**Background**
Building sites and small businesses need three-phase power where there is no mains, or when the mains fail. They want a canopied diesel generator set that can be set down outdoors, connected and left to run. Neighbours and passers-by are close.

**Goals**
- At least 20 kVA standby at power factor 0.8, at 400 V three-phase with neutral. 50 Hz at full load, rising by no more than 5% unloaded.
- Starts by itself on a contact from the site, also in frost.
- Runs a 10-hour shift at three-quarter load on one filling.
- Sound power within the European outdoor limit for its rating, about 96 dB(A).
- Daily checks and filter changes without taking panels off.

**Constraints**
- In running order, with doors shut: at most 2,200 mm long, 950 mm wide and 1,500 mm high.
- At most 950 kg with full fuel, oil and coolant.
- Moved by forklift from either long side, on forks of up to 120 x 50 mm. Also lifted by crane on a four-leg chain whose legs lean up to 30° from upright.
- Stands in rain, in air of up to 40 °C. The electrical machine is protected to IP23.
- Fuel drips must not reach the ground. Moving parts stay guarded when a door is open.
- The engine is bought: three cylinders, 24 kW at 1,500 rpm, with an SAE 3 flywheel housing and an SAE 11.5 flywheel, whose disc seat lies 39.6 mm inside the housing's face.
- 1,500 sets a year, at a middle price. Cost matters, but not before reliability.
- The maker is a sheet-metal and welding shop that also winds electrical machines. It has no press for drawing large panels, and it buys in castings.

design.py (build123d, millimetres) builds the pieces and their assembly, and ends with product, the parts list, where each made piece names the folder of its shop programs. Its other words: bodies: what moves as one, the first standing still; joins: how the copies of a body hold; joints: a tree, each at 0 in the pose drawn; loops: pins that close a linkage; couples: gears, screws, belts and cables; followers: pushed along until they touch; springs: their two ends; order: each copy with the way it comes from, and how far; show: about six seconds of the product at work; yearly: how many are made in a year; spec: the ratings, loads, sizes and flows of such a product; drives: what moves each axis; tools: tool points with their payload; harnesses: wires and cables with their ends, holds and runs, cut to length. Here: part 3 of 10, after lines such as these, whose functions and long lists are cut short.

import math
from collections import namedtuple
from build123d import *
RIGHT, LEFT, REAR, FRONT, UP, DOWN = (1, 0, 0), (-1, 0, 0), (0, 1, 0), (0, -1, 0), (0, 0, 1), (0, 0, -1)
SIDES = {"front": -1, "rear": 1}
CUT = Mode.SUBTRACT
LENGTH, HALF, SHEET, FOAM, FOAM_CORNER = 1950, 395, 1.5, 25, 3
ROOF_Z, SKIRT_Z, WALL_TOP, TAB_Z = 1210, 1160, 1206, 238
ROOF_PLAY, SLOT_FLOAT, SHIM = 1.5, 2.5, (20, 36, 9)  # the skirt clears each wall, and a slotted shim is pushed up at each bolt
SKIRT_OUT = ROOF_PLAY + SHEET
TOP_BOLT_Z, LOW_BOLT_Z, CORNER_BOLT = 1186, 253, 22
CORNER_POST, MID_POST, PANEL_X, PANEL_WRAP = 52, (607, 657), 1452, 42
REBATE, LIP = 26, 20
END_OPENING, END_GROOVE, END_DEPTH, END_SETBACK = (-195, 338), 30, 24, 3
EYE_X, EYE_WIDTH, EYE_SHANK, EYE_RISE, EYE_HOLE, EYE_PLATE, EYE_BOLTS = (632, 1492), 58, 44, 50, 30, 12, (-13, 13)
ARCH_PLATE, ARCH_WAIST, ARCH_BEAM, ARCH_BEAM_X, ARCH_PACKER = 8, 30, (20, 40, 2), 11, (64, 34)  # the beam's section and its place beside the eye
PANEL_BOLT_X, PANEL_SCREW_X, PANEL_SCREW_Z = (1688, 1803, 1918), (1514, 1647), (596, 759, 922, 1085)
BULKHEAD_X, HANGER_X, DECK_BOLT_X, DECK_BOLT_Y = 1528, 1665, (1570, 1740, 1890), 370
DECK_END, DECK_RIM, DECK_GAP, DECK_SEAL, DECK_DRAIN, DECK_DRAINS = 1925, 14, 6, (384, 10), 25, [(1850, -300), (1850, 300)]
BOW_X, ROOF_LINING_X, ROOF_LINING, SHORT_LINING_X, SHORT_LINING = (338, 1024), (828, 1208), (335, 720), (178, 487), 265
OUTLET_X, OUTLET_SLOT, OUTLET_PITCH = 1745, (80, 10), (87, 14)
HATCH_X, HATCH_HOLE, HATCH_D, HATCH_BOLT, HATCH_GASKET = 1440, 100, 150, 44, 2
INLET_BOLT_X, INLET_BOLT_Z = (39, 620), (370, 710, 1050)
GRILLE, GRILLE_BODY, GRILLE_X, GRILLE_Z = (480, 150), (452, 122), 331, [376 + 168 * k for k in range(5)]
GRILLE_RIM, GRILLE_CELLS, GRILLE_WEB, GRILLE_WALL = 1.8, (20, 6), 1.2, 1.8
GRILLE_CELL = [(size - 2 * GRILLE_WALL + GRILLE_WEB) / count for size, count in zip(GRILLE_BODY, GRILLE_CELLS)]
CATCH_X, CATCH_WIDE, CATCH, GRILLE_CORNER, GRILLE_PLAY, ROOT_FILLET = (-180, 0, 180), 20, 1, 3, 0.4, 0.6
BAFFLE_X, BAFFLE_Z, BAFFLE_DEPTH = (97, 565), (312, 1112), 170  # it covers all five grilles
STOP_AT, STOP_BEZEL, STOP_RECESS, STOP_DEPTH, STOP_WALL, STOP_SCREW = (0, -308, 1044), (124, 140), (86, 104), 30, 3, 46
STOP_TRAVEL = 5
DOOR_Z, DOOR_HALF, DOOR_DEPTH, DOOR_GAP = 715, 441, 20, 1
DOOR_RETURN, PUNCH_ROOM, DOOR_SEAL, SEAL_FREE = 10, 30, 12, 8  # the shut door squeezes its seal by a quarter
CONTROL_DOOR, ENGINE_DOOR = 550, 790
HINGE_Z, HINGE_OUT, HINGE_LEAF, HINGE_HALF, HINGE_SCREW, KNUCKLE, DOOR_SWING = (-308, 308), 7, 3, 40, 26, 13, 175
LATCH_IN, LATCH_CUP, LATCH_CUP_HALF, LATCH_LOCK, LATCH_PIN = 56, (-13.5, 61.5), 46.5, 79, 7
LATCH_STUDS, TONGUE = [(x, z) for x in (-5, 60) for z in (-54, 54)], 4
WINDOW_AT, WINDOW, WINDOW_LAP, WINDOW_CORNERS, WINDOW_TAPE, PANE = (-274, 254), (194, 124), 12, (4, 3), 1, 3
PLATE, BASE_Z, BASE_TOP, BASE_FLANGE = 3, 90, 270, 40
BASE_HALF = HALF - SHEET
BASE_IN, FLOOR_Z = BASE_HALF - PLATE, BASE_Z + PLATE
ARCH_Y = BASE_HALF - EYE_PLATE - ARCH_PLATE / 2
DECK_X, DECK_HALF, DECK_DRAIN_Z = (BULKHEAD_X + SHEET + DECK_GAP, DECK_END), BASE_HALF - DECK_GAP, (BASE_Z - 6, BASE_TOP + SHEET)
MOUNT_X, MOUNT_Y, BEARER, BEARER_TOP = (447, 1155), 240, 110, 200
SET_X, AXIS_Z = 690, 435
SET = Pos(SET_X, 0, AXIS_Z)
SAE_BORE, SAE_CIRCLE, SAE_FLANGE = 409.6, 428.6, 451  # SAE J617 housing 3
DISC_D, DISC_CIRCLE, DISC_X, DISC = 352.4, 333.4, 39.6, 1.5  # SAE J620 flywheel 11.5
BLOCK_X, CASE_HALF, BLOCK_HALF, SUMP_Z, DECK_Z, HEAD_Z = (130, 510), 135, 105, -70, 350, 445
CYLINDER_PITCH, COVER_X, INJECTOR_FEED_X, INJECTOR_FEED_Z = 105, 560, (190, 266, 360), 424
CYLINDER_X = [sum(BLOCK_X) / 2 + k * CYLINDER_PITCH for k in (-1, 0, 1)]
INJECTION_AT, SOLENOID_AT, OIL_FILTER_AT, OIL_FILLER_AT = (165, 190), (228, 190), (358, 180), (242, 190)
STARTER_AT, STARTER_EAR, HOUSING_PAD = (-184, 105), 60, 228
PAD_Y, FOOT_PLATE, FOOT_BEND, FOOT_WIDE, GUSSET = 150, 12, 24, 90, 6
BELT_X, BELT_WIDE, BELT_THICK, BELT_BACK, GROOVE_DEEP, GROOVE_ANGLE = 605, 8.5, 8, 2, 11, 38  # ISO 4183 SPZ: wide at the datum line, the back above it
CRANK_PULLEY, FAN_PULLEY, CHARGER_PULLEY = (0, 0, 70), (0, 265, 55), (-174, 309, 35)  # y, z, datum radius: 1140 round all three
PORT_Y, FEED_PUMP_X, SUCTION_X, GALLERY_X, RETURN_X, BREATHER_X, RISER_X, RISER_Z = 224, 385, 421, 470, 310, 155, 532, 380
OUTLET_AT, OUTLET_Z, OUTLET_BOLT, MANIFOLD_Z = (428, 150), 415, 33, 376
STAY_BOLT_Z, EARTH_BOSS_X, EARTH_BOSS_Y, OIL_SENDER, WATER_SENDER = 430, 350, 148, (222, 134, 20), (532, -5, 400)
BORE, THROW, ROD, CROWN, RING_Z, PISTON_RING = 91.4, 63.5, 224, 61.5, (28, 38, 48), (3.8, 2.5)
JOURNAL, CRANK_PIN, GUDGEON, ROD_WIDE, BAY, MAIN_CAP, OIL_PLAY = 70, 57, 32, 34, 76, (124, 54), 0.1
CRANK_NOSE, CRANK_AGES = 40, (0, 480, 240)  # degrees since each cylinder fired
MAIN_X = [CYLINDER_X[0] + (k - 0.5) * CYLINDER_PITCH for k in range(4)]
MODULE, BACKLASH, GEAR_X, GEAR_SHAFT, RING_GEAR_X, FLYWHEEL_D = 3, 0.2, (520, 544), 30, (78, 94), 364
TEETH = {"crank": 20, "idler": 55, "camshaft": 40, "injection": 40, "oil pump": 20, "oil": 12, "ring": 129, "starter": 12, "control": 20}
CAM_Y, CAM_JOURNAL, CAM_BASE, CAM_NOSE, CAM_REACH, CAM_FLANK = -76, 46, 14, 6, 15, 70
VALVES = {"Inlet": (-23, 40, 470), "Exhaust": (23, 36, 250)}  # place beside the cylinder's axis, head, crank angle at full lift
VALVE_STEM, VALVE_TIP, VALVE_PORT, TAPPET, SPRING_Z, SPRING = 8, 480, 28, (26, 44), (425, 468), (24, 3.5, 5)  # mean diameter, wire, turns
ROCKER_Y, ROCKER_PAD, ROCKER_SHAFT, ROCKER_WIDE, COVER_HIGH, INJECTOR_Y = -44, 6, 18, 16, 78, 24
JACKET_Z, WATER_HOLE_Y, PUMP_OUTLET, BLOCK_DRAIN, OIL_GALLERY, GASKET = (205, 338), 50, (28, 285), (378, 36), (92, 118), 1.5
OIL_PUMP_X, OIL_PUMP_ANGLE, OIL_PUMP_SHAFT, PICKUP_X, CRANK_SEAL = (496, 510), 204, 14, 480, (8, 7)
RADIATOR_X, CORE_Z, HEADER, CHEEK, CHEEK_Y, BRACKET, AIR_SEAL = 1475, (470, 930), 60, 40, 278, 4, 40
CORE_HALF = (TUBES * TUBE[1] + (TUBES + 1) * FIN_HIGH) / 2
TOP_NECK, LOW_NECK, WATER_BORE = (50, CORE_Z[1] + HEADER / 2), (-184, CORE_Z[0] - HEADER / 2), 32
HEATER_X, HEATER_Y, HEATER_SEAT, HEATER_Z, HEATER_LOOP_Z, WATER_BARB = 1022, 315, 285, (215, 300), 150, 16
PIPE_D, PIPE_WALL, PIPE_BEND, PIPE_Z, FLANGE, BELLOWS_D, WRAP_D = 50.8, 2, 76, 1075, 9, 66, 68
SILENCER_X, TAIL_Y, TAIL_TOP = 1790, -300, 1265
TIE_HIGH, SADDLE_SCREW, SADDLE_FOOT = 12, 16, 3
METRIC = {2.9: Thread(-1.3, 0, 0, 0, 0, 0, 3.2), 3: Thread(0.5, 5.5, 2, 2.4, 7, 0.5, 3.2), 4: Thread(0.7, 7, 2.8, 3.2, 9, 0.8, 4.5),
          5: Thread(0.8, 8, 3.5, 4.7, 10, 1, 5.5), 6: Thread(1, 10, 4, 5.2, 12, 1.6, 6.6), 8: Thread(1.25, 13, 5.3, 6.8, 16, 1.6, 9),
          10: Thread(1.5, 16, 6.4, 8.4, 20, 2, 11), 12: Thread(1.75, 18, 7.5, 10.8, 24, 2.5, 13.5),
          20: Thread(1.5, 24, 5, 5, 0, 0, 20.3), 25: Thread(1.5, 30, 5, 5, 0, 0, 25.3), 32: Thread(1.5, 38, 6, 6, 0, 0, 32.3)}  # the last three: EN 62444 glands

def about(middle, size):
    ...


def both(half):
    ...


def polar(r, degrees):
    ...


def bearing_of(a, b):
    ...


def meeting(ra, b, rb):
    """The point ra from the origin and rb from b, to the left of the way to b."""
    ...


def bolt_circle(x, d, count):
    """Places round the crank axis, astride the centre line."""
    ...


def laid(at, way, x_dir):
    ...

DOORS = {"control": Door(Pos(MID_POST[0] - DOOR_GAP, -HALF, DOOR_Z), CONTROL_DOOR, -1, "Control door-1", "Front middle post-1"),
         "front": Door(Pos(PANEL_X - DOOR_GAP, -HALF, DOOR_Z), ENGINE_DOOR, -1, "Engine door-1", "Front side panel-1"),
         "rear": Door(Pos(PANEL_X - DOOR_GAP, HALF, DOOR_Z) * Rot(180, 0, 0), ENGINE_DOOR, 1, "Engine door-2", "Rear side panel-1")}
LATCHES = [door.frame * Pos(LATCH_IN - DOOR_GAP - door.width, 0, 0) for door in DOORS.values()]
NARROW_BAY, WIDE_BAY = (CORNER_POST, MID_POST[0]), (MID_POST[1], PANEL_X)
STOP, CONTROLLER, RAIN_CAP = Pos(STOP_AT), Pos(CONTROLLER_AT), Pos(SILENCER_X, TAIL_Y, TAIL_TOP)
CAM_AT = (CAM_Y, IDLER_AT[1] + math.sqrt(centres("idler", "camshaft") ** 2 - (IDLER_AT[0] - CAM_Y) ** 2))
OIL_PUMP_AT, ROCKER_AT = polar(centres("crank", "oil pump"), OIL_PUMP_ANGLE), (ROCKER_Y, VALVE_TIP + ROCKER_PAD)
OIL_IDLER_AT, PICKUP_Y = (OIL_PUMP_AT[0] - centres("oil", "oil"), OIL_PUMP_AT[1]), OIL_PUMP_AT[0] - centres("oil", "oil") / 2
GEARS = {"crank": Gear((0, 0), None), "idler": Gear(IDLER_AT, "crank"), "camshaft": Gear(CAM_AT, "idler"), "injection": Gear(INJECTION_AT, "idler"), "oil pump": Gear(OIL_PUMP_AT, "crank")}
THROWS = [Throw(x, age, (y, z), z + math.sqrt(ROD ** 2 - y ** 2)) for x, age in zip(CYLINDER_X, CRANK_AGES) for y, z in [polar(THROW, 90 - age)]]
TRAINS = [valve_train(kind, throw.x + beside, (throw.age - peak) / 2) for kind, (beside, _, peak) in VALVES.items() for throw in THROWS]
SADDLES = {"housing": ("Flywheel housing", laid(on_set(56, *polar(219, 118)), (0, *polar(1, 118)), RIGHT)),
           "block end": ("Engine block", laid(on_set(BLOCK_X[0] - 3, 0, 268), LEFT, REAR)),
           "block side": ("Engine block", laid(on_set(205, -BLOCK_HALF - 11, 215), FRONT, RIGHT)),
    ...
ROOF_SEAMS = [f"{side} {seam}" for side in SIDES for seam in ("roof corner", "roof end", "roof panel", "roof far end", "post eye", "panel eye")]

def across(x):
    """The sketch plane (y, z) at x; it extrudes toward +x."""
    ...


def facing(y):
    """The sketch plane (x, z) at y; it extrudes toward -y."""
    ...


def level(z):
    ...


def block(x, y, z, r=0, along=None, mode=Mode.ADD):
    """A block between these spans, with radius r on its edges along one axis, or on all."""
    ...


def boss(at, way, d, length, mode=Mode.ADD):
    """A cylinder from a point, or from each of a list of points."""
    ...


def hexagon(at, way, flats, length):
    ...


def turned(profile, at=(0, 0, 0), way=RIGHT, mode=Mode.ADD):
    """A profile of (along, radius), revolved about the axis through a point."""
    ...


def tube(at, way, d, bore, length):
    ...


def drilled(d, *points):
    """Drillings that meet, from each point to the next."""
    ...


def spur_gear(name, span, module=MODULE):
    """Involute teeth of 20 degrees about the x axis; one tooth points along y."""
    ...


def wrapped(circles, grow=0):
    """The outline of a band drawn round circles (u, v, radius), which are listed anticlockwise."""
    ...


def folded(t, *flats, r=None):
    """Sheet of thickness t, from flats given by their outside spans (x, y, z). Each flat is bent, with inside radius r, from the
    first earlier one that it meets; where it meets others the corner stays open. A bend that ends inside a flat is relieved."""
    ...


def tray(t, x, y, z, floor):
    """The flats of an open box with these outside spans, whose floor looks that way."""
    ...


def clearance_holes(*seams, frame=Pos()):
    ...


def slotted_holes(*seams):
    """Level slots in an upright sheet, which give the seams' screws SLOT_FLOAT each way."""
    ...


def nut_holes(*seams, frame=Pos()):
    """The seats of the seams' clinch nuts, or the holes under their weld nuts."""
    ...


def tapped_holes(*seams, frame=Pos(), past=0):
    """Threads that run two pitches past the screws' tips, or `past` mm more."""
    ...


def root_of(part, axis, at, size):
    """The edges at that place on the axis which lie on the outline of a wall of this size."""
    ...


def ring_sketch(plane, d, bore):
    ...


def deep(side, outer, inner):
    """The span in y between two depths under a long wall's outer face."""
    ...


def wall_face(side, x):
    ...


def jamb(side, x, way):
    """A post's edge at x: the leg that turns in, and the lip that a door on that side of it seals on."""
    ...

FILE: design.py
def corner_post(word, edge):
    side = SIDES[word]
    y = END_OPENING[side > 0]
    folded(SHEET, wall_face(side, (0, CORNER_POST)), ((0, SHEET), (side * HALF, y), (TAB_Z, WALL_TOP)),
           ((0, END_DEPTH), (y, y + side * SHEET), (BASE_TOP, WALL_TOP)), *edge)
    clearance_holes(f"{word} corner foot", f"{word} corner end foot")
    nut_holes(f"{word} roof corner", f"{word} roof end", f"{word} end panel")


def make_front_corner_post():
    with BuildPart() as post:
        corner_post("front", jamb(-1, CORNER_POST, 1))
        with BuildSketch(across(0)):
            with Locations(STOP_AT[1:]):
                RectangleRounded(*(v + 2 * STOP_WALL + 1 for v in STOP_RECESS), 43.5)
        extrude(amount=SHEET, mode=CUT)
        nut_holes("stop pocket")
    return post.part


def make_rear_corner_post():
    with BuildPart() as post:
        corner_post("rear", jamb(1, CORNER_POST, 1)[:1])
        nut_holes("inlet corner")
    return post.part


def make_front_middle_post():
    with BuildPart() as post:
        folded(SHEET, wall_face(-1, MID_POST), *jamb(-1, MID_POST[0], -1), *jamb(-1, MID_POST[1], 1))
        clearance_holes("front post foot", "front post eye")
        nut_holes("control hinge post")
    return post.part


def make_rear_middle_post():
    with BuildPart() as post:
        folded(SHEET, wall_face(1, MID_POST), jamb(1, MID_POST[0], -1)[0], *jamb(1, MID_POST[1], 1))
        clearance_holes("rear post foot", "rear post eye")
        nut_holes("inlet post")
    return post.part


def side_panel(word):
    side = SIDES[word]
    with BuildPart() as panel:
        folded(SHEET, wall_face(side, (PANEL_X, LENGTH)), *jamb(side, PANEL_X, -1), ((LENGTH - SHEET, LENGTH), deep(side, 0, PANEL_WRAP), (TAB_Z, WALL_TOP)))
        clearance_holes(*[f"{word} {seam}" for seam in ("jamb foot", "panel foot", "panel eye", "bulkhead", "hanger")])
        nut_holes(*[f"{word} {seam}" for seam in ("roof panel", "roof far end", "far panel", "hinge post")])
    return panel.part


def make_front_side_panel():
    return side_panel("front")


def make_rear_side_panel():
    return side_panel("rear")


def make_end_panel():
    high = (BASE_TOP + 1, WALL_TOP)
    flats = [((END_SETBACK, END_SETBACK + SHEET), (END_OPENING[0] + END_GROOVE, END_OPENING[1] - END_GROOVE), high)]
    for edge, way in zip(END_OPENING, (1, -1)):
        inner = edge + way * END_GROOVE
        flats += [((END_SETBACK, END_DEPTH), (inner, inner + way * SHEET), high), ((END_DEPTH - SHEET, END_DEPTH), (edge, inner + way * SHEET), high),
                  ((END_SETBACK, END_DEPTH), (edge, edge + way * SHEET), high)]
    with BuildPart() as panel:
        folded(SHEET, *flats)
        clearance_holes("front end panel", "rear end panel")
    return panel.part


def make_far_end_panel():  # it lies outside the side panels and below the roof's skirt, so that six bolts open the silencer's bay
    x, foot, top = LENGTH + SHEET, BASE_TOP + 1, SKIRT_Z - 1
    with BuildPart() as panel:
        folded(SHEET, ((LENGTH, x), both(HALF - 6), (foot, top)), *[((DECK_END + SHEET, x), both(HALF - PANEL_WRAP - 3), z) for z in ((foot, foot + SHEET), (top - SHEET, top))])
        clearance_holes("front far panel", "rear far panel")
    return panel.part


def door_header(bay):
    half = (bay[1] - bay[0]) / 2
    with BuildPart() as header:
        folded(SHEET, (both(half), deep(-1, 0, REBATE + SHEET), (SKIRT_Z, SKIRT_Z + SHEET)), (both(half), deep(-1, 0, SHEET), (SKIRT_Z, WALL_TOP)),
               (both(half - LIP - 0.5), deep(-1, REBATE, REBATE + SHEET), (SKIRT_Z - LIP, SKIRT_Z + SHEET)))
    return header.part


def door_sill(bay):
    half = (bay[1] - bay[0]) / 2
    with BuildPart() as sill:
        folded(SHEET, (both(half), deep(-1, 6, REBATE + SHEET), (BASE_TOP, BASE_TOP + SHEET)), (both(half - LIP - 0.5), deep(-1, REBATE, REBATE + SHEET), (BASE_TOP, BASE_TOP + LIP)))
    return sill.part


def make_short_header():
    return door_header(NARROW_BAY)


def make_long_header():
    return door_header(WIDE_BAY)


def make_short_sill():
    return door_sill(NARROW_BAY)


def make_long_sill():
    return door_sill(WIDE_BAY)


def make_roof():
    with BuildPart() as roof:
        folded(SHEET, *tray(SHEET, (-SKIRT_OUT, LENGTH + SKIRT_OUT), both(HALF + SKIRT_OUT), (SKIRT_Z, ROOF_Z), UP))
        for x in EYE_X:
            for side in both(1):
                block(about(x, EYE_SHANK + 2 * SLOT_FLOAT), deep(side, -SKIRT_OUT, EYE_PLATE + SKIRT_OUT), (ROOF_Z - 2 * SHEET, ROOF_Z), mode=CUT)
        slotted_holes(*ROOF_SEAMS)
        nut_holes("hatch")
        with BuildSketch(level(ROOF_Z)):
            with Locations((SILENCER_X, TAIL_Y)):
                Circle(32)
            with Locations((HATCH_X, 0)):  # coolant filler
                Circle(HATCH_HOLE / 2)
            with Locations((OUTLET_X, 50)), GridLocations(*OUTLET_PITCH, 4, 43):  # air outlet
                Rectangle(*OUTLET_SLOT)
        extrude(amount=-SHEET, mode=CUT)
    return roof.part


def make_roof_shim():  # open toward +x, from its bolt's axis
    wide, long, slot = SHIM
    with BuildPart() as shim:
        with BuildSketch():
            with Locations((SKIRT_Z - TOP_BOLT_Z + long / 2, 0)):
                RectangleRounded(long, wide, 2)
            with Locations((long / 2, 0)):
                SlotCenterToCenter(long, slot, mode=CUT)
        extrude(amount=ROOF_PLAY)
    return shim.part


def make_roof_bow():
    run = both(HALF - 35)
    with BuildPart() as bow:
        folded(SHEET, *tray(SHEET, both(12), run, (-FOAM, 0), LEFT)[:1], *tray(SHEET, both(12), run, (-FOAM, 0), LEFT)[4:], ((-24, SHEET - 12), run, (-FOAM, SHEET - FOAM)))
    return bow.part


def hatch_disc(thick, hole):
    with BuildPart() as disc:
        with BuildSketch():
            Circle(HATCH_D / 2)
            if hole:
                Circle(hole / 2, mode=CUT)
            with GridLocations(2 * HATCH_BOLT, 2 * HATCH_BOLT, 2, 2):
                Circle(METRIC[6].clear / 2, mode=CUT)
        extrude(amount=thick)
    return disc.part


def make_filler_cover():
    return hatch_disc(SHEET, 0)


def make_filler_gasket():
    return hatch_disc(HATCH_GASKET, HATCH_HOLE)


def make_lifting_eye():
    with BuildPart() as eye:
        with BuildSketch(facing(EYE_PLATE / 2)) as outline:
            Rectangle(EYE_WIDTH, EYE_RISE, align=(Align.CENTER, Align.MIN))
            fillet(outline.vertices().group_by(Axis.Y)[-1], 18)
            Rectangle(EYE_SHANK, 42, align=(Align.CENTER, Align.MAX))
            with Locations((0, EYE_RISE / 2 - 1)):
                Circle(EYE_HOLE / 2, mode=CUT)
            with Locations(*[(x, TOP_BOLT_Z - ROOF_Z) for x in EYE_BOLTS]):
                Circle(METRIC[8].clear / 2, mode=CUT)
        extrude(amount=EYE_PLATE)
    return eye.part


def make_arch_upright():  # inside a post; it leads an eye's load down to the base's wall
    wide, waist = EYE_SHANK / 2, ARCH_WAIST / 2
    edge = [(waist, FLOOR_Z), (waist, LOW_BOLT_Z - 50), (wide, LOW_BOLT_Z - 25), (wide, LOW_BOLT_Z + 25), (waist, LOW_BOLT_Z + 50), (waist, SKIRT_Z - 35), (wide, SKIRT_Z - 10), (wide, WALL_TOP)]
    with BuildPart() as upright:
        with BuildSketch(facing(ARCH_PLATE / 2)):
            Polygon(*edge, *[(-x, z) for x, z in edge[::-1]], align=None)
            with Locations(*[(x, z) for x in EYE_BOLTS for z in (LOW_BOLT_Z, TOP_BOLT_Z)]):
                Circle(4, mode=CUT)
        extrude(amount=ARCH_PLATE)
    return upright.part


def make_arch_beam():  # it takes the slings' inward pull between two eyes
    (wide, high, wall), half = ARCH_BEAM, ARCH_Y - ARCH_PLATE / 2
    with BuildPart() as beam:
        with BuildSketch(facing(0)):
            RectangleRounded(wide, high, 2 * wall)
            RectangleRounded(wide - 2 * wall, high - 2 * wall, wall, mode=CUT)
        extrude(amount=half, both=True)
    return beam.part


def make_arch_packer():  # welded inside the base's wall, behind an upright
    top = BASE_TOP - 2 * PLATE
    with BuildPart() as packer:
        block(about(0, ARCH_PACKER[0]), (ARCH_Y + ARCH_PLATE / 2, BASE_IN), (top - ARCH_PACKER[1], top), 3, Axis.Y)
        clearance_holes("rear post foot", frame=Pos(EYE_X[0], 0, 0))
    return packer.part


def make_bulkhead():
    web = (BULKHEAD_X, BULKHEAD_X + SHEET)
    with BuildPart() as wall:
        folded(SHEET, (web, both(BASE_HALF), (BASE_TOP, WALL_TOP)), *[((PANEL_SCREW_X[0] - 12, web[1]), deep(s, SHEET, 2 * SHEET), (BASE_TOP, SKIRT_Z)) for s in both(1)],
               ((web[0], web[0] + 22), both(BASE_HALF), (WALL_TOP - SHEET, WALL_TOP)))
        block(web, both(CORE_HALF + 8), (CORE_Z[0] - 8, CORE_Z[1] + 8), 10, Axis.X, CUT)
        boss((web[0], OUTLET_AT[1], PIPE_Z), RIGHT, WRAP_D + 20, SHEET, CUT)
        nut_holes("front bulkhead", "rear bulkhead", "bottle")
    return wall.part


def make_bulkhead_seal():
    with BuildPart() as seal:
        with BuildSketch(across(0)):
            RectangleRounded(2 * CHEEK_Y, TOP_NECK[1] - LOW_NECK[1] + AIR_SEAL, 10)
            RectangleRounded(2 * CORE_HALF + 20, TOP_NECK[1] - LOW_NECK[1] - AIR_SEAL, 10, mode=CUT)
        extrude(amount=BULKHEAD_X - RADIATOR_X - CHEEK)
    return seal.part


def make_tank_seal():  # it makes a radiator tank level with the sides, for the bulkhead's seal
    return lining(2 * CORE_HALF, AIR_SEAL, CHEEK - HEADER / 2)


def make_deck():  # a tray with welded corners, which catches the rain that falls through the air outlet
    with BuildPart() as deck:
        folded(SHEET, *tray(SHEET, DECK_X, both(DECK_HALF), (BASE_TOP, BASE_TOP + DECK_RIM), DOWN))
        boss([(*at, BASE_TOP) for at in DECK_DRAINS], UP, DECK_DRAIN + 0.2, SHEET, CUT)
        clearance_holes("deck")
    return deck.part


def make_deck_drain():  # it leads the rain out under the base
    with BuildPart() as drain:
        extrude(ring_sketch(level(DECK_DRAIN_Z[0]), DECK_DRAIN, DECK_DRAIN - 2 * SHEET), DECK_DRAIN_Z[1] - DECK_DRAIN_Z[0])
    return drain.part


def make_deck_seal():  # from the deck's rim; bulkhead and side panels squeeze it by a quarter
    with BuildPart() as seal:
        block(about(0, DECK_SEAL[0]), about(0, DECK_SEAL[1]), about(DECK_GAP / 2, SEAL_FREE))
    return seal.part


def silencer_post(word):
    side, high = SIDES[word], (PANEL_SCREW_Z[0] - 20, PIPE_Z + 50)
    with BuildPart() as post:
        folded(PLATE, ((PANEL_SCREW_X[1] - 14, HANGER_X), deep(side, SHEET, SHEET + PLATE), high), ((HANGER_X - PLATE, HANGER_X), deep(side, SHEET, 92), high))
        block((HANGER_X - PLATE, HANGER_X), deep(side, 30, 120), (0, PIPE_Z - 60), 15, Axis.X, CUT)
        nut_holes(f"{word} hanger")
        clearance_holes(f"{word} silencer")
    return post.part


def make_front_silencer_post():
    return silencer_post("front")


def make_rear_silencer_post():
    return silencer_post("rear")


def make_inlet_panel():
    high = about(DOOR_Z, 2 * DOOR_HALF + 6)
    with BuildPart() as panel:
        folded(SHEET, ((INLET_BOLT_X[0] - 11, INLET_BOLT_X[1] + 11), deep(1, -SHEET, 0), high),
               *tray(SHEET, (NARROW_BAY[0] + 3, NARROW_BAY[1] - 3), deep(1, -SHEET, LIP), high, REAR)[3:])
        with BuildSketch(facing(HALF + SHEET)):
            with Locations(*[(GRILLE_X, z) for z in GRILLE_Z]):
                RectangleRounded(*(v + 2 * GRILLE_PLAY for v in GRILLE_BODY), GRILLE_CORNER + GRILLE_PLAY)
        extrude(amount=SHEET, mode=CUT)
        clearance_holes("inlet corner", "inlet post")
    return panel.part


def catch_windows():
    """The slots in a grille's rim through which the mould forms the barbs' catches"""
    with BuildPart(mode=Mode.PRIVATE) as windows:
        with BuildSketch(level(GRILLE_RIM)):
            with Locations(*[(x, y) for x in CATCH_X for y in both(GRILLE_BODY[1] / 2 + 0.5)]):
                RectangleRounded(CATCH_WIDE + 2, 2.4, 0.8)
        extrude(amount=-GRILLE_RIM - SHEET, taper=3)
        fillet(windows.edges().group_by(Axis.Z)[0], 0.4)
    return windows.part


def make_inlet_grille():
    depth = 10
    with BuildPart() as grille:
        with BuildSketch():
            RectangleRounded(*GRILLE, 18)
        extrude(amount=GRILLE_RIM)
        with BuildSketch():
            RectangleRounded(*GRILLE_BODY, GRILLE_CORNER)
        extrude(amount=-depth, taper=1)
        fillet(root_of(grille, Axis.Z, 0, GRILLE_BODY), ROOT_FILLET)
        for side in both(1):  # barbs behind the panel
            edge = side * GRILLE_BODY[1] / 2
            with BuildSketch(*[across(x - CATCH_WIDE / 2) for x in CATCH_X]):
                Polygon((edge - side, -SHEET), (edge + side * CATCH, -SHEET), (edge + side * CATCH, -SHEET - 0.6), (edge - side, -8), align=None)
            extrude(amount=CATCH_WIDE, dir=RIGHT)
        add(catch_windows(), mode=CUT)
        with BuildSketch(level(GRILLE_RIM)):
            with GridLocations(*GRILLE_CELL, *GRILLE_CELLS):
                RectangleRounded(*(v - GRILLE_WEB for v in GRILLE_CELL), 1.2)
        extrude(amount=-GRILLE_RIM - depth, taper=0.7, mode=CUT)
    return grille.part


def make_inlet_baffle():
    with BuildPart() as baffle:
        folded(SHEET, *tray(SHEET, BAFFLE_X, deep(1, 0, BAFFLE_DEPTH), BAFFLE_Z, FRONT)[:3],
               *[((x - way * SHEET, x + way * 17), deep(1, 0, SHEET), BAFFLE_Z) for x, way in zip(BAFFLE_X, both(1))])
    return baffle.part


def lining(wide, high, thick=FOAM):
    with BuildPart() as foam:
        with BuildSketch():
            RectangleRounded(wide, high, FOAM_CORNER)
        extrude(amount=thick)
    return foam.part


def make_roof_lining():
    return lining(*ROOF_LINING)


def make_short_roof_lining():
    return lining(SHORT_LINING, ROOF_LINING[1])


def make_end_lining():
    return lining(460, 900)


def make_far_lining():
    return lining(690, 660)


def make_side_lining():
    return lining(240, 660)


def make_baffle_lining():
    return lining(BAFFLE_X[1] - BAFFLE_X[0] - 14, BAFFLE_Z[1] - BAFFLE_Z[0] - 10)


def make_stop_pocket():
    cup = [v + 2 * STOP_WALL for v in STOP_RECESS]
    with BuildPart() as pocket:
        with BuildSketch(across(-STOP_WALL)):
            RectangleRounded(*STOP_BEZEL, 42)
        extrude(amount=STOP_WALL)
        fillet(pocket.edges().group_by(Axis.X)[0], 1.5)
        with BuildSketch(across(0)):
            RectangleRounded(*cup, 43)
        extrude(amount=STOP_DEPTH + STOP_WALL, taper=6)
        fillet(pocket.edges().group_by(Axis.X)[-1], STOP_WALL + 2)
        fillet(root_of(pocket, Axis.X, 0, cup), ROOT_FILLET)
        with BuildSketch(across(-STOP_WALL)):
            RectangleRounded(*STOP_RECESS, 40)
        extrude(amount=STOP_DEPTH + STOP_WALL, taper=6, mode=CUT)
        fillet(pocket.edges(Select.LAST).group_by(Axis.X)[-1], 2)
        boss((STOP_DEPTH, 0, 0), RIGHT, 22.5, STOP_WALL, CUT)  # IEC 60947-5-1, 22 mm hole
        clearance_holes("stop pocket", frame=STOP)
    return pocket.part


def make_stop_switch():
    with BuildPart() as switch:
        turned([(-12, 7.05), (-12, 14), (-1.5, 15), (-1.5, 36), (0, 36), (0, 11), (18, 11), (18, 0), (STOP_TRAVEL, 0), (STOP_TRAVEL, 8.5), (-3, 8.5), (-3, 7.05)], (STOP_DEPTH, 0, 0))
    return switch.part


def make_stop_button():
    with BuildPart() as button:
        turned([(0, 0), (0, 8.4), (-3, 8.4), (-3, 7), (-12 - STOP_TRAVEL, 7), (-12 - STOP_TRAVEL, 14), (-21, 20), (-28, 20), (-31, 16), (-33, 8), (-33, 0)], (STOP_DEPTH, 0, 0))
    return button.part


def make_stop_contacts():
    back = STOP_DEPTH + STOP_WALL
    with BuildPart() as contacts:
        block((back, back + 42), both(15), both(21), 3, Axis.X)
        boss((back, 0, 0), RIGHT, 22, 17, CUT)
    return contacts.part

# ================================================================ Doors: the hinge line is x = 0, the outer face y = 0

def door_leaf(word):
    width = DOORS[word].width
    x, back, latch = (-DOOR_GAP - width, -DOOR_GAP), (DOOR_DEPTH - SHEET, DOOR_DEPTH), LATCH_IN - DOOR_GAP - width
    folded(SHEET, *tray(SHEET, x, (0, DOOR_DEPTH), both(DOOR_HALF), FRONT),
           *[((edge, edge + way * DOOR_RETURN), back, both(DOOR_HALF - 2 * SHEET)) for edge, way in zip(x, (1, -1))],
           *[(about(sum(x) / 2, width - 2 * PUNCH_ROOM), back, (s * DOOR_HALF, s * (DOOR_HALF - DOOR_RETURN))) for s in both(1)])
    with Locations((latch, 0, 0)):
        block((LATCH_CUP[0] - 0.5, LATCH_CUP[1] + 0.5), (0, SHEET), both(LATCH_CUP_HALF + 0.5), 6, Axis.Y, CUT)
        boss((LATCH_LOCK, 0, 0), REAR, 21, SHEET, CUT)
        boss([(u, 0, v) for u, v in LATCH_STUDS], REAR, METRIC[5].clear, SHEET, CUT)
    nut_holes(f"{word} hinge door", frame=DOORS[word].frame)


def make_control_door():
    with BuildPart() as door:
        door_leaf("control")
        with BuildSketch(facing(SHEET)):
            with Locations(WINDOW_AT):
                RectangleRounded(*(v - 2 * WINDOW_LAP for v in WINDOW), WINDOW_CORNERS[1])
        extrude(amount=SHEET, mode=CUT)
    return door.part


def make_engine_door():
    with BuildPart() as door:
        door_leaf("front")
    return door.part


def door_seal(width):
    with BuildPart() as seal:
        with BuildSketch(facing((REBATE + DOOR_DEPTH) / 2)):
            with Locations((-DOOR_GAP - width / 2, 0)):
                RectangleRounded(width, 2 * DOOR_HALF, 3)
                RectangleRounded(width - 2 * DOOR_SEAL, 2 * DOOR_HALF - 2 * DOOR_SEAL, 2, mode=CUT)
        extrude(amount=SEAL_FREE / 2, both=True)
    return seal.part


def make_control_door_seal():
    return door_seal(CONTROL_DOOR)


def make_engine_door_seal():
    return door_seal(ENGINE_DOOR)


def door_lining(width, window):
    with BuildPart() as foam:
        with BuildSketch(facing(SHEET + FOAM)):
            with Locations((-width / 2 - 8, 0)):
                RectangleRounded(width - 58, 2 * DOOR_HALF - 44, 3)
            with Locations((LATCH_IN + 25 - width, 0)):
                RectangleRounded(150, 136, 8, mode=CUT)
            if window:
                with Locations(WINDOW_AT):
                    RectangleRounded(WINDOW[0] + 30, WINDOW[1], 8, mode=CUT)
        extrude(amount=FOAM)
    return foam.part


def make_control_door_lining():
    return door_lining(CONTROL_DOOR, True)


def make_engine_door_lining():
    return door_lining(ENGINE_DOOR, False)


def make_window_gasket():
    with BuildPart() as gasket:
        with BuildSketch(facing(0)):
            RectangleRounded(*WINDOW, WINDOW_CORNERS[0])
            RectangleRounded(*(v - 2 * WINDOW_LAP for v in WINDOW), WINDOW_CORNERS[1], mode=CUT)
        extrude(amount=WINDOW_TAPE)
    return gasket.part


def make_window_pane():
    with BuildPart() as pane:
        with BuildSketch(facing(-WINDOW_TAPE)):
            RectangleRounded(*WINDOW, WINDOW_CORNERS[0])
        extrude(amount=PANE)
    return pane.part


def hinge_leaf(way, knuckles):
    block((way * HINGE_OUT, way * (HINGE_HALF + 1)), (-HINGE_LEAF, 0), both(HINGE_HALF), 5, Axis.Y)
    for z in knuckles:
        boss((0, -HINGE_OUT, z[0]), UP, KNUCKLE, z[1] - z[0])
        block((0, way * 2 * HINGE_OUT), (-HINGE_LEAF, 0), z)
    boss([(way * HINGE_SCREW, 0, z) for z in both(HINGE_SCREW)], FRONT, METRIC[5].clear, HINGE_LEAF, CUT)


def make_hinge_post_leaf():
    with BuildPart() as leaf:
        hinge_leaf(1, [(-HINGE_HALF, -16), (16, HINGE_HALF)])
        boss((0, -HINGE_OUT, -16), UP, 6, 32)
    return leaf.part


def make_hinge_door_leaf():
    with BuildPart() as leaf:
        hinge_leaf(-1, [both(15.9)])
        boss((0, -HINGE_OUT, -16), UP, 6.1, 32, CUT)
    return leaf.part


def make_latch_dish():
    with BuildPart() as dish:
        with BuildSketch(facing(0)) as flange:
            Polygon((-26, -61), (76, -61), (104, 0), (76, 61), (-26, 61), align=None)
            fillet(flange.vertices(), 14)
        extrude(amount=3)
        chamfer(dish.edges().group_by(Axis.Y)[0], 1.5)
        block(LATCH_CUP, (0, 17.5), both(LATCH_CUP_HALF), 6, Axis.Y)
        block((LATCH_CUP[0] + SHEET, LATCH_CUP[1] - SHEET), (-3, 16), both(LATCH_CUP_HALF - SHEET), 4.5, Axis.Y, CUT)
        boss((0, 17, 0), REAR, 22, REBATE + SHEET - 17.1)
        boss((0, 16, 0), REAR, 12.1, 12, CUT)
        boss((LATCH_LOCK, -6, 0), REAR, 20, 26)
        boss([(x, 0, z) for x, z in LATCH_STUDS], REAR, 5, 10)
    return dish.part


def make_latch_spindle():
    behind = REBATE + SHEET
    with BuildPart() as spindle:
        turned([(-1, 0), (-1, 9), (0, 10), (15.9, 10), (15.9, 6), (behind, 6), (behind, 0)], way=REAR)
        block((-5, 11), (-2, LATCH_PIN + 5), both(4.1), mode=CUT)
        boss((0, LATCH_PIN, -5), UP, 4, 10)
        block(both(4), (behind, behind + TONGUE - 0.3), both(4))
        tapped_holes("control tongue", frame=LATCHES[0])
    return spindle.part


def make_latch_tongue():  # its bevels draw the door onto its seal
    thick = (REBATE + SHEET, REBATE + SHEET + TONGUE)
    with BuildPart() as tongue:
        block((-52, 11), thick, both(10), 6, Axis.Y)
        face = tongue.faces().sort_by(Axis.Y)[0]
        chamfer(face.edges(), 5, 2.5, reference=face)
        block(both(4.05), thick, both(4.05), mode=CUT)
    return tongue.part


def make_latch_handle():
    with BuildPart() as handle:
        boss((0, LATCH_PIN, -4), UP, 9.8, 8)
        block((0, 46), about(LATCH_PIN, 10), both(4))
        block((14, 46), about(LATCH_PIN, 11), both(8), 3, Axis.X)
        block((38, 54), about(LATCH_PIN - 1, 14), both(39), 5)
        boss((0, LATCH_PIN, -4), UP, 4.1, 8, CUT)
    return handle.part


def make_lock_cap():
    with BuildPart() as cap:
        turned([(3, 10), (3, 16), (12, 16), (15, 13), (15, 0), (6, 0), (6, 10)], (LATCH_LOCK, 0, 0), FRONT)
        for side in both(1):
            block(about(LATCH_LOCK, 14), (-9, -3), (side * 12, side * 23), 3, Axis.Y)
    return cap.part


# ================================================================ Engine (bought) and what it carries, from SET

def saddle_pads(piece):
    for name, (host, seat) in SADDLES.items():
        if host == piece:
            with Locations(SET.inverse() * seat):
                block((-10, SADDLE_SCREW + 10), both(12), (-9, 0), 6, Axis.Z)
            tapped_holes(f"{name} saddle", frame=SET)


def deck_openings():  # cylinders, tappet bores and water holes
    boss([(x, 0, DECK_Z) for x in CYLINDER_X], DOWN, BORE, 235, CUT)
    boss([(train.x, *CAM_AT) for train in TRAINS], UP, TAPPET[0] + OIL_PLAY, DECK_Z, CUT)
    boss([(x, WATER_HOLE_Y, DECK_Z) for x in MAIN_X], DOWN, 14, 20, CUT)


def crankcase():  # with the cylinders and the camshaft's tunnel
    length, ends = BLOCK_X[1] - BLOCK_X[0], (MAIN_X[0] - (CYLINDER_PITCH - BAY) / 2, MAIN_X[-1] + (CYLINDER_PITCH - BAY) / 2)
    with BuildSketch(*[across(x - BAY / 2) for x in CYLINDER_X], mode=Mode.PRIVATE) as bays:
        wall = [(CASE_HALF - 15, SUMP_Z), (CASE_HALF - 15, 45), (60, 140)]
        Polygon(*wall, *[(-y, z) for y, z in wall[::-1]], align=None)
        fillet(bays.vertices().filter_by_position(Axis.Y, 0, 200), 20)
    extrude(bays.sketch, BAY, mode=CUT)
    block(ends, about(0, MAIN_CAP[0]), (SUMP_Z, 0), mode=CUT)
    boss((BLOCK_X[0], 0, 0), RIGHT, JOURNAL + OIL_PLAY, length, CUT)
    boss((BLOCK_X[0], 0, 0), RIGHT, JOURNAL + 2 * CRANK_SEAL[0], CRANK_SEAL[1], CUT)
    boss((ends[0] - OIL_PLAY, *CAM_AT), RIGHT, CAM_JOURNAL + OIL_PLAY, length, CUT)
    block((138, 500), (-98, -64), (JACKET_Z[0] + 10, JACKET_Z[1]), 8, mode=CUT)
    deck_openings()


def water_jacket():
    with BuildSketch(level(JACKET_Z[0]), mode=Mode.PRIVATE) as core:
        with Locations((CYLINDER_X[1], 14)):
            RectangleRounded(344, 144, 20)
        with Locations(*[(x, 0) for x in CYLINDER_X]):
            Circle(BORE / 2 + 5, mode=CUT)
    extrude(core.sketch, JACKET_Z[1] - JACKET_Z[0], mode=CUT)
    boss((BLOCK_X[1], *PUMP_OUTLET), LEFT, 26, 24, CUT)
    x, z = BLOCK_DRAIN
    drilled(11, (x, 170, z), (x, 72, z), (x, 72, JACKET_Z[0]))


def oil_ways():  # pump, filter, gallery, main bearings, drains and breather
    (y, z), pump, (filter_x, filter_y), wall = OIL_GALLERY, sum(OIL_PUMP_X) / 2, OIL_FILTER_AT, MAIN_X[2] - 8
    boss([(OIL_PUMP_X[0], *at) for at in (OIL_PUMP_AT, OIL_IDLER_AT)], RIGHT, MODULE * (TEETH["oil"] + 2) + 2 * OIL_PLAY, 20, CUT)
    boss((OIL_PUMP_X[0], *OIL_IDLER_AT), RIGHT, OIL_PUMP_SHAFT, OIL_PUMP_X[1] - OIL_PUMP_X[0])
    drilled(10, (PICKUP_X, PICKUP_Y, SUMP_Z), (PICKUP_X, PICKUP_Y, SUMP_Z + 10), (pump, PICKUP_Y, SUMP_Z + 20), (pump, PICKUP_Y, SUMP_Z + 32))
    drilled(8, (pump, PICKUP_Y, -12), (pump, PICKUP_Y, 78), (pump, 112, 78), (wall, 112, 78), (wall, 112, -16), (filter_x, filter_y - 24, -16), (filter_x, filter_y - 24, -30))
    drilled(8, (*OIL_FILTER_AT, -44), (*OIL_FILTER_AT, -1), (wall + 15, 100, -1), (wall, y, 14), (wall, y, z))
    boss((BLOCK_X[0] + 12, y, z), RIGHT, 12, 345, CUT)
    for x in MAIN_X:
        drilled(6, (x - 6, y, z), (x - 6, 0, 0))
    drilled(4, OIL_SENDER, *[(x, CASE_HALF - 10.5, OIL_SENDER[2]) for x in (OIL_SENDER[0], MAIN_X[1])], (MAIN_X[1], y, z))
    boss([(x, *CAM_AT) for x in CYLINDER_X], UP, 12, 80, CUT)
    drilled(9, (BREATHER_X, 135, 260), (BREATHER_X, 135, 300), (140, 95, 300), (140, -80, 300))


def make_engine_block():
    length = BLOCK_X[1] - BLOCK_X[0]
    with BuildPart() as case:
        with BuildSketch(across(BLOCK_X[0])) as section:
            flank = [(CASE_HALF - 6, SUMP_Z), (CASE_HALF - 6, 55), (BLOCK_HALF, 140), (BLOCK_HALF, DECK_Z - GASKET)]
            Polygon(*flank, *[(-y, z) for y, z in flank[::-1]], align=None)
            fillet(section.vertices().filter_by_position(Axis.Y, 0, 200), 80)
        extrude(amount=length)
        block(BLOCK_X, both(CASE_HALF + 4), (SUMP_Z, SUMP_Z + 14), 10, Axis.Z)
        block(BLOCK_X, both(BLOCK_HALF + 5), (DECK_Z - 16, DECK_Z - GASKET), 10, Axis.Z)
        for x in (180, 268, 400):  # ribs on the crankcase
            block(about(x, 12), both(CASE_HALF + 2), (SUMP_Z + 5, 85), 5)
        block((185, 430), (-BLOCK_HALF - 8, 0), (185, 300), 14, Axis.Y)  # tappet cover
        block(about(MOUNT_X[1] - SET_X, 84), both(PAD_Y), (-28, 42), 8, Axis.Y)
        block(about(OIL_FILTER_AT[0], 70), (100, OIL_FILTER_AT[1] + 34), (-30, 8), 25, Axis.Z)
        boss((*OIL_FILTER_AT, -30), DOWN, 16, 14)
        block(about(BREATHER_X, 28), (100, 150), (286, 314), 8)
        boss((BREATHER_X, 135, 290), DOWN, 14, 28)
        boss([(x, 100, 20) for x in (222, 300)], REAR, 34, 34)
        boss((EARTH_BOSS_X, -EARTH_BOSS_Y, 20), REAR, 24, 20)
        hexagon((BLOCK_DRAIN[0], CASE_HALF - 8, BLOCK_DRAIN[1]), REAR, 22, 13)
        boss((BLOCK_DRAIN[0], CASE_HALF, BLOCK_DRAIN[1]), REAR, WATER_BARB, 27)
        crankcase()
        water_jacket()
        oil_ways()
        tapped_holes("front engine foot", "rear engine foot", "solenoid", "engine earth", frame=SET)
        saddle_pads("Engine block")
    return case.part


def make_flywheel_housing():
    back = BLOCK_X[0]
    with BuildPart() as housing:
        turned([(0, 0), (0, SAE_FLANGE / 2), (16, SAE_FLANGE / 2), (21, 216), (92, 214), (112, 206), (125, 188), (back, 160), (back, 0)])
        with Locations(SET.inverse()):
            boss(bolt_circle(2, SAE_CIRCLE - 2, 12), RIGHT, 23, 34)
        block((48, 112), both(228), both(42), 8, Axis.Y)
        block((40, 112), both(70), (150, HOUSING_PAD), 8, Axis.Z)
        block((68, back), about(STARTER_AT[0], 100), about(STARTER_AT[1], 156), 40, Axis.X)
        with Locations(laid((0, *polar(214, 55)), (0, *polar(1, 55)), RIGHT)):  # the rating plate's pad
            block((24, 116), both(34), (-16, 7), 6, Axis.Z)
        boss((back, *STARTER_AT), LEFT, 50, 55, CUT)
        turned([(0, 0), (0, SAE_BORE / 2), (10, SAE_BORE / 2), (10, 202), (98, 202), (116, 160), (116, 52), (back, 52), (back, 0)], mode=CUT)
        boss([(x, 228, z) for x in (62, 98) for z in both(25)], FRONT, 11, 12, CUT)
        tapped_holes("housing", "starter", "cleaner bracket", frame=SET)
        saddle_pads("Flywheel housing")
    return housing.part


def flank(rise):
    """Half the width of belt and groove, so far above the datum line."""
    return BELT_WIDE / 2 + rise * math.tan(math.radians(GROOVE_ANGLE / 2))


def pulley(y, z, r, bore=0):
    rim, mouth, root = r + BELT_BACK, flank(BELT_BACK), flank(BELT_BACK - GROOVE_DEEP)
    turned([(-11, bore), (-11, rim), (-mouth, rim), (-root, rim - GROOVE_DEEP), (root, rim - GROOVE_DEEP), (mouth, rim), (11, rim), (11, r - 14), (5, r - 18), (5, bore)], (BELT_X, y, z))


def make_crankshaft():  # with flywheel and pulley
    back, front, web = BLOCK_X[0] - OIL_PLAY, COVER_X + OIL_PLAY, (BAY - ROD_WIDE) / 2 - 2
    with BuildPart() as crank:
        turned([(60, 0), (60, 145), (DISC_X, 152), (DISC_X, DISC_D / 2), (32, DISC_D / 2), (32, 188), (RING_GEAR_X[0], 188), *[(x, FLYWHEEL_D / 2) for x in RING_GEAR_X],
                (RING_GEAR_X[1], 140), (80, 125), (80, 65), (104, 50), (back, 50), (back, JOURNAL / 2), (BLOCK_X[1] - 1, JOURNAL / 2), (BLOCK_X[1] - 1, CRANK_NOSE / 2),
                (front, CRANK_NOSE / 2), (front, 38), (BELT_X, 38), (BELT_X, 0)])
        boss([(x - ROD_WIDE / 2, 0, 0) for x in CYLINDER_X], RIGHT, 2 * JOURNAL, ROD_WIDE, CUT)
        with BuildPart(mode=Mode.PRIVATE) as one_throw:
            with BuildSketch(across(ROD_WIDE / 2), across(-ROD_WIDE / 2 - web)):
                Polygon((-38, THROW), (-44, 0), (-110, -45), (-110, -110), (110, -110), (110, -45), (44, 0), (38, THROW), align=None)
                Circle(100, mode=Mode.INTERSECT)
                with Locations((0, THROW)):
                    Circle(38)
            extrude(amount=web)
            boss((-ROD_WIDE / 2, 0, THROW), RIGHT, CRANK_PIN, ROD_WIDE)
        with Locations(*[Pos(throw.x, 0, 0) * Rot(-throw.age, 0, 0) for throw in THROWS]):
            add(one_throw.part)
        pulley(*CRANK_PULLEY)
        hexagon((BELT_X, 0, 0), RIGHT, 36, 18)
        with Locations(meshed("crank")):
            gear_key(CRANK_NOSE)
        tapped_holes("discs", frame=SET)
    return crank.part


def make_ring_gear():  # shrunk on
    with BuildPart() as ring:
        spur_gear("ring", RING_GEAR_X)
        boss((0, 0, 0), RIGHT, FLYWHEEL_D, BLOCK_X[0], CUT)
    return ring.part


def make_main_cap():
    wide, (span, deep) = CYLINDER_PITCH - BAY, MAIN_CAP
    with BuildPart() as cap:
        block(about(0, wide), about(0, span), (-deep, 0))
        hexagon([(0, y, -deep) for y in both(48)], DOWN, 19, 10)
        boss((-wide / 2, 0, 0), RIGHT, JOURNAL + OIL_PLAY, wide, CUT)
    return cap.part


def make_connecting_rod():  # with its cap
    half = ROD_WIDE / 2 - OIL_PLAY
    with BuildPart() as rod:
        with BuildSketch(across(0)):
            Polygon((-18, 0), (18, 0), (13, ROD), (-13, ROD), align=None)
        extrude(amount=10, both=True)
        with BuildSketch(across(3), across(-10)):
            with Locations((0, ROD / 2 + 8)):
                SlotOverall(ROD - 76, 18, rotation=90)
        extrude(amount=7, mode=CUT)
        with BuildSketch(across(0)):
            Circle(CRANK_PIN / 2 + 11)
            RectangleRounded(90, 44, 4)
            with Locations((0, ROD)):
                Circle(GUDGEON / 2 + 7)
        extrude(amount=half, both=True)
        hexagon([(0, y, -20) for y in both(37)], DOWN, 13, 10)
        boss((-half, 0, 0), RIGHT, CRANK_PIN + OIL_PLAY, ROD_WIDE, CUT)
        boss((-half, 0, ROD), RIGHT, GUDGEON + OIL_PLAY, ROD_WIDE, CUT)
    return rod.part


def make_piston():
    r = BORE / 2 - OIL_PLAY
    with BuildPart() as piston:
        turned([(-22, 0), (-22, r - 7), (-38, r - 4), (-38, r), (CROWN, r), (CROWN, 28), (CROWN - 12, 30), (CROWN - 19, 24), (CROWN - 19, 16), (CROWN - 9, 0)], way=UP)
        block(about(0, ROD_WIDE + 2), both(36), (-60, 30), 6, mode=CUT)
        for z in RING_Z:
            extrude(ring_sketch(level(z), BORE, BORE - 2 * PISTON_RING[0]), PISTON_RING[1], mode=CUT)
        boss((-BORE / 2, 0, 0), RIGHT, GUDGEON, BORE, CUT)
    return piston.part


def make_piston_ring():
    with BuildPart() as ring:
        extrude(ring_sketch(Plane.XY, BORE - OIL_PLAY, BORE - 2 * PISTON_RING[0]), PISTON_RING[1])
        block((0, BORE), both(0.2), (0, PISTON_RING[1]), mode=CUT)
    return ring.part


def make_gudgeon_pin():
    with BuildPart() as pin:
        tube((-39, 0, 0), RIGHT, GUDGEON, 17, 78)
    return pin.part


def between_teeth(name, drive, toward, drive_phase):
    """The angle at which a gear's teeth lie between those of another, from which it stands at the bearing `toward`."""
    return toward + 180 - (180 - (toward - drive_phase) * TEETH[drive]) / TEETH[name]


def phase(name):
    at, drive = GEARS[name]
    return between_teeth(name, drive, bearing_of(GEARS[drive].at, at), phase(drive)) if drive else 90


def meshed(name):
    return Pos(0, *GEARS[name].at) * Rot(phase(name), 0, 0)


def gear_key(shaft, mode=Mode.ADD):
    block(GEAR_X, (0, shaft / 2 + 2.5), both(3), mode=mode)


def timing_gear(name):
    spur_gear(name, GEAR_X)
    for x in (GEAR_X[0], GEAR_X[1] - 7):
        extrude(ring_sketch(across(x), MODULE * TEETH[name] - 24, GEAR_SHAFT + 22), 7, mode=CUT)


def make_crank_gear():
    with BuildPart() as gear:
        spur_gear("crank", GEAR_X)
        boss((0, 0, 0), RIGHT, CRANK_NOSE, COVER_X, CUT)
        gear_key(CRANK_NOSE, CUT)
    return gear.part


def make_idler_gear():
    with BuildPart() as gear:
        timing_gear("idler")
        boss((0, 0, 0), RIGHT, GEAR_SHAFT + OIL_PLAY, COVER_X, CUT)
    return gear.part


def make_camshaft_gear():
    with BuildPart() as gear:
        timing_gear("camshaft")
        boss((0, 0, 0), RIGHT, GEAR_SHAFT, COVER_X, CUT)
        gear_key(GEAR_SHAFT, CUT)
    return gear.part


def make_injection_gear():
    with BuildPart() as gear:
        timing_gear("injection")
        boss([(0, *polar(37, angle)) for angle in (90, 270)], RIGHT, 8, COVER_X, CUT)  # for the puller
        boss((0, 0, 0), RIGHT, GEAR_SHAFT, COVER_X, CUT)
        gear_key(GEAR_SHAFT, CUT)
    return gear.part


def oil_gear():
    spur_gear("oil", (OIL_PUMP_X[0] + OIL_PLAY, OIL_PUMP_X[1] - OIL_PLAY))


def make_oil_pump_gear():  # on one shaft with the first of the two pumping gears
    with BuildPart() as gear:
        spur_gear("oil pump", GEAR_X)
        boss((GEAR_X[0], 0, 0), LEFT, OIL_PUMP_SHAFT, 15)
        with BuildPart(mode=Mode.PRIVATE) as pumping:
            oil_gear()
        add(pumping.part, rotation=(-phase("oil pump"), 0, 0))
    return gear.part


def make_oil_pump_idler():
    with BuildPart() as gear:
        oil_gear()
        boss((0, 0, 0), RIGHT, OIL_PUMP_SHAFT + OIL_PLAY, COVER_X, CUT)
    return gear.part


def crank_seal(shaft):  # DIN 3760
    (high, wide), r = CRANK_SEAL, shaft / 2
    with BuildPart() as seal:
        turned([(0, r + 1), (5, r), (6, r + 2), (2, r + 3), (2, r + high - 2), (wide, r + high - 2), (wide, r + high), (0, r + high)], way=UP)
    return seal.part


def make_head_gasket():
    with BuildPart() as gasket:
        block(BLOCK_X, both(BLOCK_HALF), (DECK_Z - GASKET, DECK_Z), 6, Axis.Z)
        deck_openings()
    return gasket.part


def cam_lobes(trains, at=(0, 0)):
    flank = Vector(meeting(CAM_FLANK - CAM_BASE, (0, CAM_REACH), CAM_FLANK - CAM_NOSE))
    heel, toe = (flank + (Vector(0, z) - flank).normalized() * CAM_FLANK for z in (0, CAM_REACH))
    with BuildSketch(mode=Mode.PRIVATE) as lobe:
        with BuildLine():
            RadiusArc(toe, heel, CAM_FLANK)
            mirror(about=Plane.YZ)
            ThreePointArc(toe, (0, CAM_REACH + CAM_NOSE), (-toe.X, toe.Y))
            ThreePointArc(heel, (0, -CAM_BASE), (-heel.X, heel.Y))
        make_face()
    for train in trains:
        with BuildSketch(across(train.x), mode=Mode.PRIVATE) as timed:
            with Locations(at):
                add(lobe.sketch, rotation=-train.cam)
        extrude(timed.sketch, 7, both=True)


def make_camshaft():
    wide = CYLINDER_PITCH - BAY
    with BuildPart() as shaft:
        boss((MAIN_X[0], *CAM_AT), RIGHT, 2 * CAM_BASE - 3, MAIN_X[-1] - MAIN_X[0])
        boss([(x - wide / 2, *CAM_AT) for x in MAIN_X], RIGHT, CAM_JOURNAL, wide)
        boss((BLOCK_X[1] - OIL_PLAY, *CAM_AT), LEFT, CAM_JOURNAL, wide)
        boss((GEAR_X[1], *CAM_AT), LEFT, GEAR_SHAFT, 40)
        cam_lobes(TRAINS, CAM_AT)
        with Locations(meshed("camshaft")):
            gear_key(GEAR_SHAFT)
    return shaft.part


def make_tappet():
    with BuildPart() as tappet:
        boss((0, 0, 0), UP, *TAPPET)
        boss((0, 0, 8), UP, TAPPET[0] - 7, TAPPET[1], CUT)
    return tappet.part


def make_push_rod():  # from the tappet's foot
    top = VALVE_TIP - CAM_AT[1] - CAM_BASE
    with BuildPart() as rod:
        turned([(8, 0), (8, 4), (top - 12, 4), (top - 8, 5.5), (top, 5.5), (top, 0)], way=UP)
    return rod.part


def make_rocker():
    pads = [(CAM_Y - ROCKER_Y, 0), (-ROCKER_Y, 0)]
    with BuildPart() as rocker:
        with BuildSketch(across(0)):
            add(wrapped([(pads[0][0], 5, 5), (pads[1][0], 4, 4), (0, 8, 9)]))
            with Locations(*pads):
                Circle(ROCKER_PAD)
        extrude(amount=6, both=True)
        boss((-ROCKER_WIDE / 2, 0, 0), RIGHT, ROCKER_SHAFT + 10, ROCKER_WIDE)
        hexagon((0, pads[0][0], 7), UP, 10, 8)
        boss((-ROCKER_WIDE / 2, 0, 0), RIGHT, ROCKER_SHAFT + OIL_PLAY, ROCKER_WIDE, CUT)
    return rocker.part


def make_rocker_shaft():  # with its pedestals and collars
    inner, outer = about(VALVES["Exhaust"][0], ROCKER_WIDE + 2 * OIL_PLAY)
    with BuildPart() as shaft:
        boss((CYLINDER_X[0] - outer, *ROCKER_AT), RIGHT, ROCKER_SHAFT, 2 * (CYLINDER_PITCH + outer))
        for x in CYLINDER_X:
            block(about(x, 2 * inner), about(ROCKER_Y, 30), (HEAD_Z, ROCKER_AT[1] + 15), 4, Axis.Z)
            boss((x, *ROCKER_AT), UP, 10, HEAD_Z + COVER_HIGH - 2 - ROCKER_AT[1])
            boss([(x - outer - 4, *ROCKER_AT), (x + outer, *ROCKER_AT)], RIGHT, ROCKER_SHAFT + 6, 4)
    return shaft.part


def valve_face(kind):
    """The rim and the seat of a valve, as (height, radius)."""
    r = VALVES[kind][1] / 2
    return [(DECK_Z + 2.5, r), (DECK_Z + 5.5, r - 3)]


def valve(kind):  # with its spring cap
    (rim, seat), stem, cap = valve_face(kind), VALVE_STEM / 2, SPRING_Z[1]
    with BuildPart() as poppet:
        turned([(DECK_Z + 1, 0), (DECK_Z + 1, rim[1]), rim, seat, (DECK_Z + 9, 7), (DECK_Z + 17, stem), (cap - 4, stem), (cap - 4, 9.5), (cap, 9.5), (cap, 14),
                (cap + 3, 14), (cap + 6, stem), (VALVE_TIP, stem), (VALVE_TIP, 0)], way=UP)
    return poppet.part


def coil_spring(mean, wire, turns, seats, pressed=0):
    high = seats[1] - seats[0] - pressed - wire
    with BuildPart() as spring:
        with BuildLine():
            coil = Helix(high / turns, high, mean / 2, (0, 0, wire / 2))
        with BuildSketch(Plane(coil @ 0, z_dir=coil % 0)):
            Circle(wire / 2)
        sweep(is_frenet=True)
    return spring.part


def valve_spring(lift):  # 54 long when free
    return coil_spring(*SPRING, SPRING_Z, lift)


INJECTOR = [(DECK_Z, 0), (DECK_Z, 3.5), (396, 3.5), (396, 8.5), (HEAD_Z, 8.5), (HEAD_Z, 0)]


def make_injector():  # a sealed unit of the bought engine; without its needle, spring and spray holes
    with BuildPart() as injector:
        turned(INJECTOR, way=UP)
        hexagon((0, 0, HEAD_Z), UP, 19, 22)
        drilled(2, (0, 9, INJECTOR_FEED_Z), (0, 0, INJECTOR_FEED_Z), (0, 0, DECK_Z + 2))
    return injector.part


def make_thermostat():
    with BuildPart() as thermostat:
        tube((0, 0, 0), UP, 46, 30, 1.5)
        block(both(17), both(2), (0, 4))
        turned([(-26, 0), (-26, 6), (-12, 6), (-12, 14), (-10, 15.5), (-10, 2), (2, 1.5), (2, 0)], way=UP)
    return thermostat.part
